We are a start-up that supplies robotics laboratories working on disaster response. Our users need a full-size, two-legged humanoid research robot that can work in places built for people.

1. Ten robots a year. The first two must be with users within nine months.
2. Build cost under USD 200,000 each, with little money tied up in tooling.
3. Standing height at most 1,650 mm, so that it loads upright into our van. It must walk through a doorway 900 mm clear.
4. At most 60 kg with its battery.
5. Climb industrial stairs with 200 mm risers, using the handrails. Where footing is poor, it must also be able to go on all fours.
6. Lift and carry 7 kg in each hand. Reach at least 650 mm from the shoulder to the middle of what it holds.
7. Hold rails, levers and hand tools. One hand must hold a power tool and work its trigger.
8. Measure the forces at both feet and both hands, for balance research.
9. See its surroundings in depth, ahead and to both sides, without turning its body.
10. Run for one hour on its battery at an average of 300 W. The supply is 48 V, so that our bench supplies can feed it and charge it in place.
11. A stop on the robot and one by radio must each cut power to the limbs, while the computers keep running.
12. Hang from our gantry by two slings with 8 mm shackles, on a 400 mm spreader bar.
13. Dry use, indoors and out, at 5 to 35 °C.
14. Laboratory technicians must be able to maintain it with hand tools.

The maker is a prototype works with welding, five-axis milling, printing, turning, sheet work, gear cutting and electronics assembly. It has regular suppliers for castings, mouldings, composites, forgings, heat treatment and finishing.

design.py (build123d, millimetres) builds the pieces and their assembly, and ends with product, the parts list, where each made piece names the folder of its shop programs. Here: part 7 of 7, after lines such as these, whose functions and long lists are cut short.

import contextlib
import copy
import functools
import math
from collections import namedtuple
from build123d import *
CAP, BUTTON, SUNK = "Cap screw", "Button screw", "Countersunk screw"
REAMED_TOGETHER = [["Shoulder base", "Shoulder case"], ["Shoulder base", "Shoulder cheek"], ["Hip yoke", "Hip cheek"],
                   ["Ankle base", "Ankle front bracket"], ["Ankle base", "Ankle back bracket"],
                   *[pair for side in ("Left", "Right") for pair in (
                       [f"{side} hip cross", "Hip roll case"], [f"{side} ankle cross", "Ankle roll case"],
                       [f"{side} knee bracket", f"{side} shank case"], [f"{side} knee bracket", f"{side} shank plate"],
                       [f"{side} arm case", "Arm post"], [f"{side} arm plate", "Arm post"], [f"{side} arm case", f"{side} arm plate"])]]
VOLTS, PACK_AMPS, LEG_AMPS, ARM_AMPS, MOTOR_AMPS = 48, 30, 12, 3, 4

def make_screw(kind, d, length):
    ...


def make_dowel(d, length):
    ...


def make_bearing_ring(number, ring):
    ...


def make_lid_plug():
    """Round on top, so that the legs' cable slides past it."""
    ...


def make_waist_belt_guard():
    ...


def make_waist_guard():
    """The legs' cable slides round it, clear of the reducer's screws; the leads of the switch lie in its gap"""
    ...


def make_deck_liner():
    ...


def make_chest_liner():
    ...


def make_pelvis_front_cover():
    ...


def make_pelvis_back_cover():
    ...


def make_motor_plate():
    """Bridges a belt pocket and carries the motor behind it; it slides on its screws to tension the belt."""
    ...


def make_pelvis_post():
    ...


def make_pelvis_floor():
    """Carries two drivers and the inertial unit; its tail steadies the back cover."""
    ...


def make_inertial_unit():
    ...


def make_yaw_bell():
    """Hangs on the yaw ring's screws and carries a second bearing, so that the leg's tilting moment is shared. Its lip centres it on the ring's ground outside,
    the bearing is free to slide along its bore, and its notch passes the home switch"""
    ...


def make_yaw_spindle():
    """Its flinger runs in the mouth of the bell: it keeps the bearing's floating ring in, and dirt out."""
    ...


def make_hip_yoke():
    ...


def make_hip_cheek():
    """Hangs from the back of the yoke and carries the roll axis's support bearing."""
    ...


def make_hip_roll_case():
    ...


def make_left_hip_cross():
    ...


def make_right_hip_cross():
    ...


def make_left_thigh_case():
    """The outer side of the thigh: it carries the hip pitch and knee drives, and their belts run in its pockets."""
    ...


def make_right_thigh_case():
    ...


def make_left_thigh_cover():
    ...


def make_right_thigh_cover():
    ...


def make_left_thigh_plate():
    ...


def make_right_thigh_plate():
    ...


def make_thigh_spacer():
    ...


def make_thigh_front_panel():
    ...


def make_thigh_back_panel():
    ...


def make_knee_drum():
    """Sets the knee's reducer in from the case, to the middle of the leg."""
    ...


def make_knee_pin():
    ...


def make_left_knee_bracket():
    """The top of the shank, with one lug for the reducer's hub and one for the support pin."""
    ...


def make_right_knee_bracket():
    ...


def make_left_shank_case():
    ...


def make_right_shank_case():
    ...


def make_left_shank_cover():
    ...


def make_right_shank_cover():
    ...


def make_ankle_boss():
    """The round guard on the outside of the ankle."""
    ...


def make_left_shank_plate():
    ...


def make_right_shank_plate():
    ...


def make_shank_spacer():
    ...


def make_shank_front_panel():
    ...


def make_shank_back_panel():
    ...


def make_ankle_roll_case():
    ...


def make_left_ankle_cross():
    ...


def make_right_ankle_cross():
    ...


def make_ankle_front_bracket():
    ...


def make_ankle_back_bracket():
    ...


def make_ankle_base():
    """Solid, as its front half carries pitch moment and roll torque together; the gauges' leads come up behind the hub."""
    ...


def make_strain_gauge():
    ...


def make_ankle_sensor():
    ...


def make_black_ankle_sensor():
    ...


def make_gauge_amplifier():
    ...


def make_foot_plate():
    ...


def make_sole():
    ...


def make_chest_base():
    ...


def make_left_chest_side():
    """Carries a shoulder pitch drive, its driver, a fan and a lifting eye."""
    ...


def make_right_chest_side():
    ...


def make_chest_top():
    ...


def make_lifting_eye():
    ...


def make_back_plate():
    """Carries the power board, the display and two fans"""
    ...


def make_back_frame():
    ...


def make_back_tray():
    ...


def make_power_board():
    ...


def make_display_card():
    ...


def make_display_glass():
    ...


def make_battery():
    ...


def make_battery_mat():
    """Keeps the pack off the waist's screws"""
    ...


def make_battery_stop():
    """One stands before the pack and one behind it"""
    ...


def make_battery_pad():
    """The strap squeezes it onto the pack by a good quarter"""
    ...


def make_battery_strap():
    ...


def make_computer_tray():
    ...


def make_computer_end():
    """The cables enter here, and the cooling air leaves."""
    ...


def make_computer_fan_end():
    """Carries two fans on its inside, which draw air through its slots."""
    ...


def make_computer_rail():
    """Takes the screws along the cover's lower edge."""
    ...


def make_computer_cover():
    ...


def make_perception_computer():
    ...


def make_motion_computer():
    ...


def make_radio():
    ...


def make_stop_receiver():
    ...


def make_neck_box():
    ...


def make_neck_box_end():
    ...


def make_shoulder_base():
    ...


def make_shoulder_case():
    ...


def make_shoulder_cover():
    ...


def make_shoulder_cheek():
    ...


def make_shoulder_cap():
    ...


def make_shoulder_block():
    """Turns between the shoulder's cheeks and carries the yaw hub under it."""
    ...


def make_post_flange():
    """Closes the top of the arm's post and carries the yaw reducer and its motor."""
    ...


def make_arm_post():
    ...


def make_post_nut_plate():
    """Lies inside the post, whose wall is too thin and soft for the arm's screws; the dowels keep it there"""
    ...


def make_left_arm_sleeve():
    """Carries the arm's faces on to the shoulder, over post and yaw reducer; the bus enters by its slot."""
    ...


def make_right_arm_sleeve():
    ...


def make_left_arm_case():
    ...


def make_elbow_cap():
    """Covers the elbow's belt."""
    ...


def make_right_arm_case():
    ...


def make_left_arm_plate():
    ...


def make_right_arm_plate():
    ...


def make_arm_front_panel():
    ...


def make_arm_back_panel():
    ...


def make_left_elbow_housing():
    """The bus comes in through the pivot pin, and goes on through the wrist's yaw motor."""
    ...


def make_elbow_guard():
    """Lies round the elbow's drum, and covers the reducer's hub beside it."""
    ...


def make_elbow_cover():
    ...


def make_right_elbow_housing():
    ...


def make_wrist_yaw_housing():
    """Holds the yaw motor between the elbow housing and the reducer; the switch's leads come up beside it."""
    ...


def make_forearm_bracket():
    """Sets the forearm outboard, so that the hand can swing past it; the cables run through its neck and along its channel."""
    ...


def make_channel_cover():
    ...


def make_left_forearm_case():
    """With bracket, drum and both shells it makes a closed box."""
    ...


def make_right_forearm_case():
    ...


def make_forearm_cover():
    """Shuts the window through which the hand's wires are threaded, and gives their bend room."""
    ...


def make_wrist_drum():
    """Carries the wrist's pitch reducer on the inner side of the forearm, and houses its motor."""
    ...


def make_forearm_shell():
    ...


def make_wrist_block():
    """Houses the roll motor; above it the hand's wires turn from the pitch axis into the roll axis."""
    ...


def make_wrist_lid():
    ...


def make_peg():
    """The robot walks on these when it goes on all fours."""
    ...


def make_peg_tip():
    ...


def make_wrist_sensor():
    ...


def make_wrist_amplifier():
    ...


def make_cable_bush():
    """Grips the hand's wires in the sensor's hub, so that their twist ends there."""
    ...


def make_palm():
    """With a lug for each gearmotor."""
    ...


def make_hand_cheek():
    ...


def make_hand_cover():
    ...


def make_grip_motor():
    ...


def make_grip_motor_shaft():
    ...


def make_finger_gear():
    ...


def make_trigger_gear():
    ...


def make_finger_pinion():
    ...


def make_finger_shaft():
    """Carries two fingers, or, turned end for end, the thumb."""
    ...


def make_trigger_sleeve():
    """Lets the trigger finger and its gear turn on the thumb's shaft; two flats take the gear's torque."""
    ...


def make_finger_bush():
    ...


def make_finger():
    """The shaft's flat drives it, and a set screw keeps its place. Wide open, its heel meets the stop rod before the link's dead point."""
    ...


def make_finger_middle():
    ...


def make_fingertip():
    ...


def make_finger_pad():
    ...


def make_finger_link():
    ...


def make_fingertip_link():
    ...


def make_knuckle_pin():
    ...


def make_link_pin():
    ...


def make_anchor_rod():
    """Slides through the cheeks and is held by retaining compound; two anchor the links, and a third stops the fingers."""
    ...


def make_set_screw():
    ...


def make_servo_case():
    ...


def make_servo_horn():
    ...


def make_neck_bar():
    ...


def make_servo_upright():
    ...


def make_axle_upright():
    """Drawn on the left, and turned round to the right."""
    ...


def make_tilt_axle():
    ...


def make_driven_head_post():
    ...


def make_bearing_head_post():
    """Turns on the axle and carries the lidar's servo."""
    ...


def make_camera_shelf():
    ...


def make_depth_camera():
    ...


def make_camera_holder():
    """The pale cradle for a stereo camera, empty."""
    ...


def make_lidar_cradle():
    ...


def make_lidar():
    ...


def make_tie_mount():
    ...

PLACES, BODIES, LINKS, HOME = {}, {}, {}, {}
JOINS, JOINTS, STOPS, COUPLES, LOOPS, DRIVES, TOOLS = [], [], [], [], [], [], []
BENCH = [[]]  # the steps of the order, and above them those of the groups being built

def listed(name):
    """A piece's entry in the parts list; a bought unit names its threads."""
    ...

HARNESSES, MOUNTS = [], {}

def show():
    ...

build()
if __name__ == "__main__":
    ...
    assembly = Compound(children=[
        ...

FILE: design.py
        *[place * make_lid_plug() for place in PLACES["Lid plug"]],  # Lid plug
        *[place * make_waist_belt_guard() for place in PLACES["Waist belt guard"]],  # Waist belt guard
        *[place * make_waist_guard() for place in PLACES["Waist guard"]],  # Waist guard
        *[place * make_deck_liner() for place in PLACES["Deck liner"]],  # Deck liner
        *[place * make_chest_liner() for place in PLACES["Chest liner"]],  # Chest liner
        *[place * make_pelvis_front_cover() for place in PLACES["Pelvis front cover"]],  # Pelvis front cover
        *[place * make_pelvis_back_cover() for place in PLACES["Pelvis back cover"]],  # Pelvis back cover
        *[place * make_motor_plate() for place in PLACES["Motor plate"]],  # Motor plate
        *[place * make_pelvis_post() for place in PLACES["Pelvis post"]],  # Pelvis post
        *[place * make_pelvis_floor() for place in PLACES["Pelvis floor"]],  # Pelvis floor
        *[place * make_inertial_unit() for place in PLACES["Inertial unit"]],  # Inertial unit
        *[place * make_yaw_bell() for place in PLACES["Yaw bell"]],  # Yaw bell
        *[place * make_yaw_spindle() for place in PLACES["Yaw spindle"]],  # Yaw spindle
        *[place * make_hip_yoke() for place in PLACES["Hip yoke"]],  # Hip yoke
        *[place * make_hip_cheek() for place in PLACES["Hip cheek"]],  # Hip cheek
        *[place * make_hip_roll_case() for place in PLACES["Hip roll case"]],  # Hip roll case
        *[place * make_left_hip_cross() for place in PLACES["Left hip cross"]],  # Left hip cross
        *[place * make_right_hip_cross() for place in PLACES["Right hip cross"]],  # Right hip cross
        *[place * make_left_thigh_case() for place in PLACES["Left thigh case"]],  # Left thigh case
        *[place * make_right_thigh_case() for place in PLACES["Right thigh case"]],  # Right thigh case
        *[place * make_left_thigh_cover() for place in PLACES["Left thigh cover"]],  # Left thigh cover
        *[place * make_right_thigh_cover() for place in PLACES["Right thigh cover"]],  # Right thigh cover
        *[place * make_left_thigh_plate() for place in PLACES["Left thigh plate"]],  # Left thigh plate
        *[place * make_right_thigh_plate() for place in PLACES["Right thigh plate"]],  # Right thigh plate
        *[place * make_thigh_spacer() for place in PLACES["Thigh spacer"]],  # Thigh spacer
        *[place * make_thigh_front_panel() for place in PLACES["Thigh front panel"]],  # Thigh front panel
        *[place * make_thigh_back_panel() for place in PLACES["Thigh back panel"]],  # Thigh back panel
        *[place * make_knee_drum() for place in PLACES["Knee drum"]],  # Knee drum
        *[place * make_knee_pin() for place in PLACES["Knee pin"]],  # Knee pin
        *[place * make_left_knee_bracket() for place in PLACES["Left knee bracket"]],  # Left knee bracket
        *[place * make_right_knee_bracket() for place in PLACES["Right knee bracket"]],  # Right knee bracket
        *[place * make_left_shank_case() for place in PLACES["Left shank case"]],  # Left shank case
        *[place * make_right_shank_case() for place in PLACES["Right shank case"]],  # Right shank case
        *[place * make_left_shank_cover() for place in PLACES["Left shank cover"]],  # Left shank cover
        *[place * make_right_shank_cover() for place in PLACES["Right shank cover"]],  # Right shank cover
        *[place * make_ankle_boss() for place in PLACES["Ankle boss"]],  # Ankle boss
        *[place * make_left_shank_plate() for place in PLACES["Left shank plate"]],  # Left shank plate
        *[place * make_right_shank_plate() for place in PLACES["Right shank plate"]],  # Right shank plate
        *[place * make_shank_spacer() for place in PLACES["Shank spacer"]],  # Shank spacer
        *[place * make_shank_front_panel() for place in PLACES["Shank front panel"]],  # Shank front panel
        *[place * make_shank_back_panel() for place in PLACES["Shank back panel"]],  # Shank back panel
        *[place * make_ankle_roll_case() for place in PLACES["Ankle roll case"]],  # Ankle roll case
        *[place * make_left_ankle_cross() for place in PLACES["Left ankle cross"]],  # Left ankle cross
        *[place * make_right_ankle_cross() for place in PLACES["Right ankle cross"]],  # Right ankle cross

        *[place * make_ankle_front_bracket() for place in PLACES["Ankle front bracket"]],  # Ankle front bracket
        *[place * make_ankle_back_bracket() for place in PLACES["Ankle back bracket"]],  # Ankle back bracket
        *[place * make_ankle_base() for place in PLACES["Ankle base"]],  # Ankle base
        *[place * make_strain_gauge() for place in PLACES["Strain gauge"]],  # Strain gauge
        *[place * make_ankle_sensor() for place in PLACES["Ankle sensor"]],  # Ankle sensor
        *[place * make_black_ankle_sensor() for place in PLACES["Black ankle sensor"]],  # Black ankle sensor
        *[place * make_gauge_amplifier() for place in PLACES["Gauge amplifier"]],  # Gauge amplifier
        *[place * make_foot_plate() for place in PLACES["Foot plate"]],  # Foot plate
        *[place * make_sole() for place in PLACES["Sole"]],  # Sole
        *[place * make_chest_base() for place in PLACES["Chest base"]],  # Chest base
        *[place * make_left_chest_side() for place in PLACES["Left chest side"]],  # Left chest side
        *[place * make_right_chest_side() for place in PLACES["Right chest side"]],  # Right chest side
        *[place * make_chest_top() for place in PLACES["Chest top"]],  # Chest top
        *[place * make_lifting_eye() for place in PLACES["Lifting eye"]],  # Lifting eye
        *[place * make_back_plate() for place in PLACES["Back plate"]],  # Back plate
        *[place * make_back_frame() for place in PLACES["Back frame"]],  # Back frame
        *[place * make_back_tray() for place in PLACES["Back tray"]],  # Back tray
        *[place * make_power_board() for place in PLACES["Power board"]],  # Power board
        *[place * make_display_card() for place in PLACES["Display card"]],  # Display card
        *[place * make_display_glass() for place in PLACES["Display glass"]],  # Display glass
        *[place * make_battery() for place in PLACES["Battery"]],  # Battery
        *[place * make_battery_mat() for place in PLACES["Battery mat"]],  # Battery mat
        *[place * make_battery_stop() for place in PLACES["Battery stop"]],  # Battery stop
        *[place * make_battery_pad() for place in PLACES["Battery pad"]],  # Battery pad
        *[place * make_battery_strap() for place in PLACES["Battery strap"]],  # Battery strap
        *[place * make_computer_tray() for place in PLACES["Computer tray"]],  # Computer tray
        *[place * make_computer_end() for place in PLACES["Computer end"]],  # Computer end
        *[place * make_computer_fan_end() for place in PLACES["Computer fan end"]],  # Computer fan end
        *[place * make_computer_rail() for place in PLACES["Computer rail"]],  # Computer rail
        *[place * make_computer_cover() for place in PLACES["Computer cover"]],  # Computer cover
        *[place * make_perception_computer() for place in PLACES["Perception computer"]],  # Perception computer
        *[place * make_motion_computer() for place in PLACES["Motion computer"]],  # Motion computer
        *[place * make_radio() for place in PLACES["Radio"]],  # Radio
        *[place * make_stop_receiver() for place in PLACES["Stop receiver"]],  # Stop receiver
        *[place * make_neck_box() for place in PLACES["Neck box"]],  # Neck box
        *[place * make_neck_box_end() for place in PLACES["Neck box end"]],  # Neck box end
        *[place * make_shoulder_base() for place in PLACES["Shoulder base"]],  # Shoulder base
        *[place * make_shoulder_case() for place in PLACES["Shoulder case"]],  # Shoulder case
        *[place * make_shoulder_cover() for place in PLACES["Shoulder cover"]],  # Shoulder cover
        *[place * make_shoulder_cheek() for place in PLACES["Shoulder cheek"]],  # Shoulder cheek
        *[place * make_shoulder_cap() for place in PLACES["Shoulder cap"]],  # Shoulder cap
        *[place * make_shoulder_block() for place in PLACES["Shoulder block"]],  # Shoulder block
        *[place * make_post_flange() for place in PLACES["Post flange"]],  # Post flange
        *[place * make_arm_post() for place in PLACES["Arm post"]],  # Arm post
        *[place * make_post_nut_plate() for place in PLACES["Post nut plate"]],  # Post nut plate
        *[place * make_left_arm_case() for place in PLACES["Left arm case"]],  # Left arm case
        *[place * make_right_arm_case() for place in PLACES["Right arm case"]],  # Right arm case
        *[place * make_elbow_cap() for place in PLACES["Elbow cap"]],  # Elbow cap
        *[place * make_left_arm_sleeve() for place in PLACES["Left arm sleeve"]],  # Left arm sleeve
        *[place * make_right_arm_sleeve() for place in PLACES["Right arm sleeve"]],  # Right arm sleeve
        *[place * make_left_arm_plate() for place in PLACES["Left arm plate"]],  # Left arm plate
        *[place * make_right_arm_plate() for place in PLACES["Right arm plate"]],  # Right arm plate
        *[place * make_arm_front_panel() for place in PLACES["Arm front panel"]],  # Arm front panel
        *[place * make_arm_back_panel() for place in PLACES["Arm back panel"]],  # Arm back panel
        *[place * make_left_elbow_housing() for place in PLACES["Left elbow housing"]],  # Left elbow housing
        *[place * make_right_elbow_housing() for place in PLACES["Right elbow housing"]],  # Right elbow housing
        *[place * make_elbow_guard() for place in PLACES["Elbow guard"]],  # Elbow guard
        *[place * make_elbow_cover() for place in PLACES["Elbow cover"]],  # Elbow cover
        *[place * make_wrist_yaw_housing() for place in PLACES["Wrist yaw housing"]],  # Wrist yaw housing
        *[place * make_forearm_bracket() for place in PLACES["Forearm bracket"]],  # Forearm bracket
        *[place * make_channel_cover() for place in PLACES["Channel cover"]],  # Channel cover
        *[place * make_forearm_shell() for place in PLACES["Forearm shell"]],  # Forearm shell
        *[place * make_left_forearm_case() for place in PLACES["Left forearm case"]],  # Left forearm case
        *[place * make_right_forearm_case() for place in PLACES["Right forearm case"]],  # Right forearm case
        *[place * make_forearm_cover() for place in PLACES["Forearm cover"]],  # Forearm cover
        *[place * make_wrist_drum() for place in PLACES["Wrist drum"]],  # Wrist drum
        *[place * make_wrist_block() for place in PLACES["Wrist block"]],  # Wrist block
        *[place * make_wrist_lid() for place in PLACES["Wrist lid"]],  # Wrist lid
        *[place * make_peg() for place in PLACES["Peg"]],  # Peg
        *[place * make_peg_tip() for place in PLACES["Peg tip"]],  # Peg tip
        *[place * make_wrist_sensor() for place in PLACES["Wrist sensor"]],  # Wrist sensor
        *[place * make_wrist_amplifier() for place in PLACES["Wrist amplifier"]],  # Wrist amplifier
        *[place * make_cable_bush() for place in PLACES["Cable bush"]],  # Cable bush
        *[place * make_palm() for place in PLACES["Palm"]],  # Palm
        *[place * make_hand_cheek() for place in PLACES["Hand cheek"]],  # Hand cheek
        *[place * make_hand_cover() for place in PLACES["Hand cover"]],  # Hand cover
        *[place * make_grip_motor() for place in PLACES["Grip motor"]],  # Grip motor
        *[place * make_grip_motor_shaft() for place in PLACES["Grip motor shaft"]],  # Grip motor shaft
        *[place * make_finger_gear() for place in PLACES["Finger gear"]],  # Finger gear
        *[place * make_trigger_gear() for place in PLACES["Trigger gear"]],  # Trigger gear
        *[place * make_finger_pinion() for place in PLACES["Finger pinion"]],  # Finger pinion
        *[place * make_finger_shaft() for place in PLACES["Finger shaft"]],  # Finger shaft
        *[place * make_trigger_sleeve() for place in PLACES["Trigger sleeve"]],  # Trigger sleeve
        *[place * make_finger_bush() for place in PLACES["Finger bush"]],  # Finger bush
        *[place * make_finger() for place in PLACES["Finger"]],  # Finger
        *[place * make_finger_middle() for place in PLACES["Finger middle"]],  # Finger middle
        *[place * make_fingertip() for place in PLACES["Fingertip"]],  # Fingertip
        *[place * make_finger_pad() for place in PLACES["Finger pad"]],  # Finger pad
        *[place * make_finger_link() for place in PLACES["Finger link"]],  # Finger link
        *[place * make_fingertip_link() for place in PLACES["Fingertip link"]],  # Fingertip link
        *[place * make_knuckle_pin() for place in PLACES["Knuckle pin"]],  # Knuckle pin
        *[place * make_link_pin() for place in PLACES["Link pin"]],  # Link pin
        *[place * make_anchor_rod() for place in PLACES["Anchor rod"]],  # Anchor rod
        *[place * make_set_screw() for place in PLACES["Set screw"]],  # Set screw
        *[place * make_servo_case() for place in PLACES["Servo case"]],  # Servo case
        *[place * make_servo_horn() for place in PLACES["Servo horn"]],  # Servo horn
        *[place * make_neck_bar() for place in PLACES["Neck bar"]],  # Neck bar
        *[place * make_servo_upright() for place in PLACES["Servo upright"]],  # Servo upright
        *[place * make_axle_upright() for place in PLACES["Axle upright"]],  # Axle upright
        *[place * make_tilt_axle() for place in PLACES["Tilt axle"]],  # Tilt axle
        *[place * make_driven_head_post() for place in PLACES["Driven head post"]],  # Driven head post
        *[place * make_bearing_head_post() for place in PLACES["Bearing head post"]],  # Bearing head post
        *[place * make_camera_shelf() for place in PLACES["Camera shelf"]],  # Camera shelf
        *[place * make_depth_camera() for place in PLACES["Depth camera"]],  # Depth camera
        *[place * make_camera_holder() for place in PLACES["Camera holder"]],  # Camera holder
        *[place * make_lidar_cradle() for place in PLACES["Lidar cradle"]],  # Lidar cradle
        *[place * make_lidar() for place in PLACES["Lidar"]],  # Lidar
        *[place * make_tie_mount() for place in PLACES["Tie mount"]],  # Tie mount
        *[place * make_bearing_ring(626, "inner") for place in PLACES["Bearing 626 inner ring"]],  # Bearing 626 inner ring
        *[place * make_bearing_ring(626, "outer") for place in PLACES["Bearing 626 outer ring"]],  # Bearing 626 outer ring
        *[place * make_bearing_ring(684, "inner") for place in PLACES["Bearing 684 inner ring"]],  # Bearing 684 inner ring
        *[place * make_bearing_ring(684, "outer") for place in PLACES["Bearing 684 outer ring"]],  # Bearing 684 outer ring
        *[place * make_bearing_ring(686, "inner") for place in PLACES["Bearing 686 inner ring"]],  # Bearing 686 inner ring
        *[place * make_bearing_ring(686, "outer") for place in PLACES["Bearing 686 outer ring"]],  # Bearing 686 outer ring
        *[place * make_bearing_ring(688, "inner") for place in PLACES["Bearing 688 inner ring"]],  # Bearing 688 inner ring
        *[place * make_bearing_ring(688, "outer") for place in PLACES["Bearing 688 outer ring"]],  # Bearing 688 outer ring
        *[place * make_bearing_ring(6803, "inner") for place in PLACES["Bearing 6803 inner ring"]],  # Bearing 6803 inner ring
        *[place * make_bearing_ring(6803, "outer") for place in PLACES["Bearing 6803 outer ring"]],  # Bearing 6803 outer ring
        *[place * make_bearing_ring(6809, "inner") for place in PLACES["Bearing 6809 inner ring"]],  # Bearing 6809 inner ring
        *[place * make_bearing_ring(6809, "outer") for place in PLACES["Bearing 6809 outer ring"]],  # Bearing 6809 outer ring
        *[place * make_dowel(4, 12) for place in PLACES["Dowel 4x12"]],  # Dowel 4x12
        *[place * make_dowel(5, 12) for place in PLACES["Dowel 5x12"]],  # Dowel 5x12
        *[place * make_dowel(6, 16) for place in PLACES["Dowel 6x16"]],  # Dowel 6x16
        *[place * make_screw(BUTTON, 3, 6) for place in PLACES["Button screw M3x6"]],  # Button screw M3x6
        *[place * make_screw(BUTTON, 3, 14) for place in PLACES["Button screw M3x14"]],  # Button screw M3x14
        *[place * make_screw(BUTTON, 3, 16) for place in PLACES["Button screw M3x16"]],  # Button screw M3x16
        *[place * make_screw(BUTTON, 3, 20) for place in PLACES["Button screw M3x20"]],  # Button screw M3x20
        *[place * make_screw(BUTTON, 4, 8) for place in PLACES["Button screw M4x8"]],  # Button screw M4x8
        *[place * make_screw(BUTTON, 5, 14) for place in PLACES["Button screw M5x14"]],  # Button screw M5x14
        *[place * make_screw(CAP, 2.5, 6) for place in PLACES["Cap screw M2.5x6"]],  # Cap screw M2.5x6
        *[place * make_screw(CAP, 2.5, 8) for place in PLACES["Cap screw M2.5x8"]],  # Cap screw M2.5x8
        *[place * make_screw(CAP, 2.5, 10) for place in PLACES["Cap screw M2.5x10"]],  # Cap screw M2.5x10
        *[place * make_screw(CAP, 3, 6) for place in PLACES["Cap screw M3x6"]],  # Cap screw M3x6
        *[place * make_screw(CAP, 3, 8) for place in PLACES["Cap screw M3x8"]],  # Cap screw M3x8
        *[place * make_screw(CAP, 3, 10) for place in PLACES["Cap screw M3x10"]],  # Cap screw M3x10
        *[place * make_screw(CAP, 3, 12) for place in PLACES["Cap screw M3x12"]],  # Cap screw M3x12
        *[place * make_screw(CAP, 3, 16) for place in PLACES["Cap screw M3x16"]],  # Cap screw M3x16
        *[place * make_screw(CAP, 3, 25) for place in PLACES["Cap screw M3x25"]],  # Cap screw M3x25
        *[place * make_screw(CAP, 3, 35) for place in PLACES["Cap screw M3x35"]],  # Cap screw M3x35
        *[place * make_screw(CAP, 3, 45) for place in PLACES["Cap screw M3x45"]],  # Cap screw M3x45
        *[place * make_screw(CAP, 4, 12) for place in PLACES["Cap screw M4x12"]],  # Cap screw M4x12
        *[place * make_screw(CAP, 4, 14) for place in PLACES["Cap screw M4x14"]],  # Cap screw M4x14
        *[place * make_screw(CAP, 4, 20) for place in PLACES["Cap screw M4x20"]],  # Cap screw M4x20
        *[place * make_screw(CAP, 5, 10) for place in PLACES["Cap screw M5x10"]],  # Cap screw M5x10
        *[place * make_screw(CAP, 5, 12) for place in PLACES["Cap screw M5x12"]],  # Cap screw M5x12
        *[place * make_screw(CAP, 5, 14) for place in PLACES["Cap screw M5x14"]],  # Cap screw M5x14
        *[place * make_screw(CAP, 5, 16) for place in PLACES["Cap screw M5x16"]],  # Cap screw M5x16
        *[place * make_screw(CAP, 5, 70) for place in PLACES["Cap screw M5x70"]],  # Cap screw M5x70
        *[place * make_screw(SUNK, 2, 6) for place in PLACES["Countersunk screw M2x6"]],  # Countersunk screw M2x6
        *[place * make_screw(SUNK, 2, 12) for place in PLACES["Countersunk screw M2x12"]],  # Countersunk screw M2x12
        *[place * make_screw(SUNK, 2, 16) for place in PLACES["Countersunk screw M2x16"]],  # Countersunk screw M2x16
        *[place * make_screw(SUNK, 3, 6) for place in PLACES["Countersunk screw M3x6"]],  # Countersunk screw M3x6
        *[place * make_screw(SUNK, 3, 8) for place in PLACES["Countersunk screw M3x8"]],  # Countersunk screw M3x8
        *[place * make_screw(SUNK, 3, 10) for place in PLACES["Countersunk screw M3x10"]],  # Countersunk screw M3x10
        *[place * make_screw(SUNK, 3, 12) for place in PLACES["Countersunk screw M3x12"]],  # Countersunk screw M3x12
        *[place * make_screw(SUNK, 3, 14) for place in PLACES["Countersunk screw M3x14"]],  # Countersunk screw M3x14
        *[place * make_screw(SUNK, 3, 16) for place in PLACES["Countersunk screw M3x16"]],  # Countersunk screw M3x16
        *[place * make_screw(SUNK, 4, 14) for place in PLACES["Countersunk screw M4x14"]],  # Countersunk screw M4x14
        *[place * make_screw(SUNK, 4, 16) for place in PLACES["Countersunk screw M4x16"]],  # Countersunk screw M4x16
        *[place * make_screw(SUNK, 5, 14) for place in PLACES["Countersunk screw M5x14"]],  # Countersunk screw M5x14
    ])
    product = {
        "name": "DRC-HUBO humanoid robot",
        "yearly": 10,
        "pieces": {name: listed(name) for name in PLACES},
        "bodies": BODIES,
        "joins": JOINS,
        "joints": JOINTS,  # the ranges are those of each axis alone; the controller keeps the limbs from meeting each other
        "stops": STOPS,
        "couples": COUPLES,
        "loops": LOOPS,
        "drives": DRIVES,
        "tools": TOOLS,
        "balances": True,
        "order": BENCH[0],
        "tolerances": {"together": REAMED_TOGETHER},
        # Rails. 48 V, 30 A from the battery (30 A fuse) to the power board; a current-limited supply on the tether socket charges it in place.
        #   Motors: 48 V behind two DC relays in series, one fuse a limb: 15 A for a leg's 12 A (25 A for two seconds), 5 A for an arm's 3 A.
        #   A chopper burns what the motors feed back above 57 V.
        #   Logic: 24 V, 1.1 A behind one button, with a 1 A fuse for each limb and the stop chain. Each driver makes its 12 V and 3.3 V from it.
        #   Another button switches 12 V, 5 A for computers and radio, and 12 V, 5 A for head and back fans; each branch has its fuse.
        #   At 44 V the buzzer sounds and the motion computer sits the robot down; the converters run on to 33 V.
        # Stop. The tall button on the power board and the radio stop lie in series with both relays' coils, and cut all limb drives. There are no brakes:
        #   the drivers stay awake and keep counting; to damp the joints they short the windings in pulses, which the phase shunts hold to the motor's peak.
        # Motors. 16 drivers of two channels each, chained along each limb. Legs and arms have a CAN bus each, with 120 ohm at both ankles and both hands.
        #   A channel's plug carries three phases, the encoder's screened cable, and the home switch. A knee takes two channels; grip and trigger share one.
        # Sensors and fans hang on the nearest driver. The head's three servos are on RS-485, camera and lidar on USB.
        "harnesses": HARNESSES,
        "show": show(),
        "spec": {"grams": 52000, "volts": VOLTS, "watts": 300, "run_hours": 1},
    }
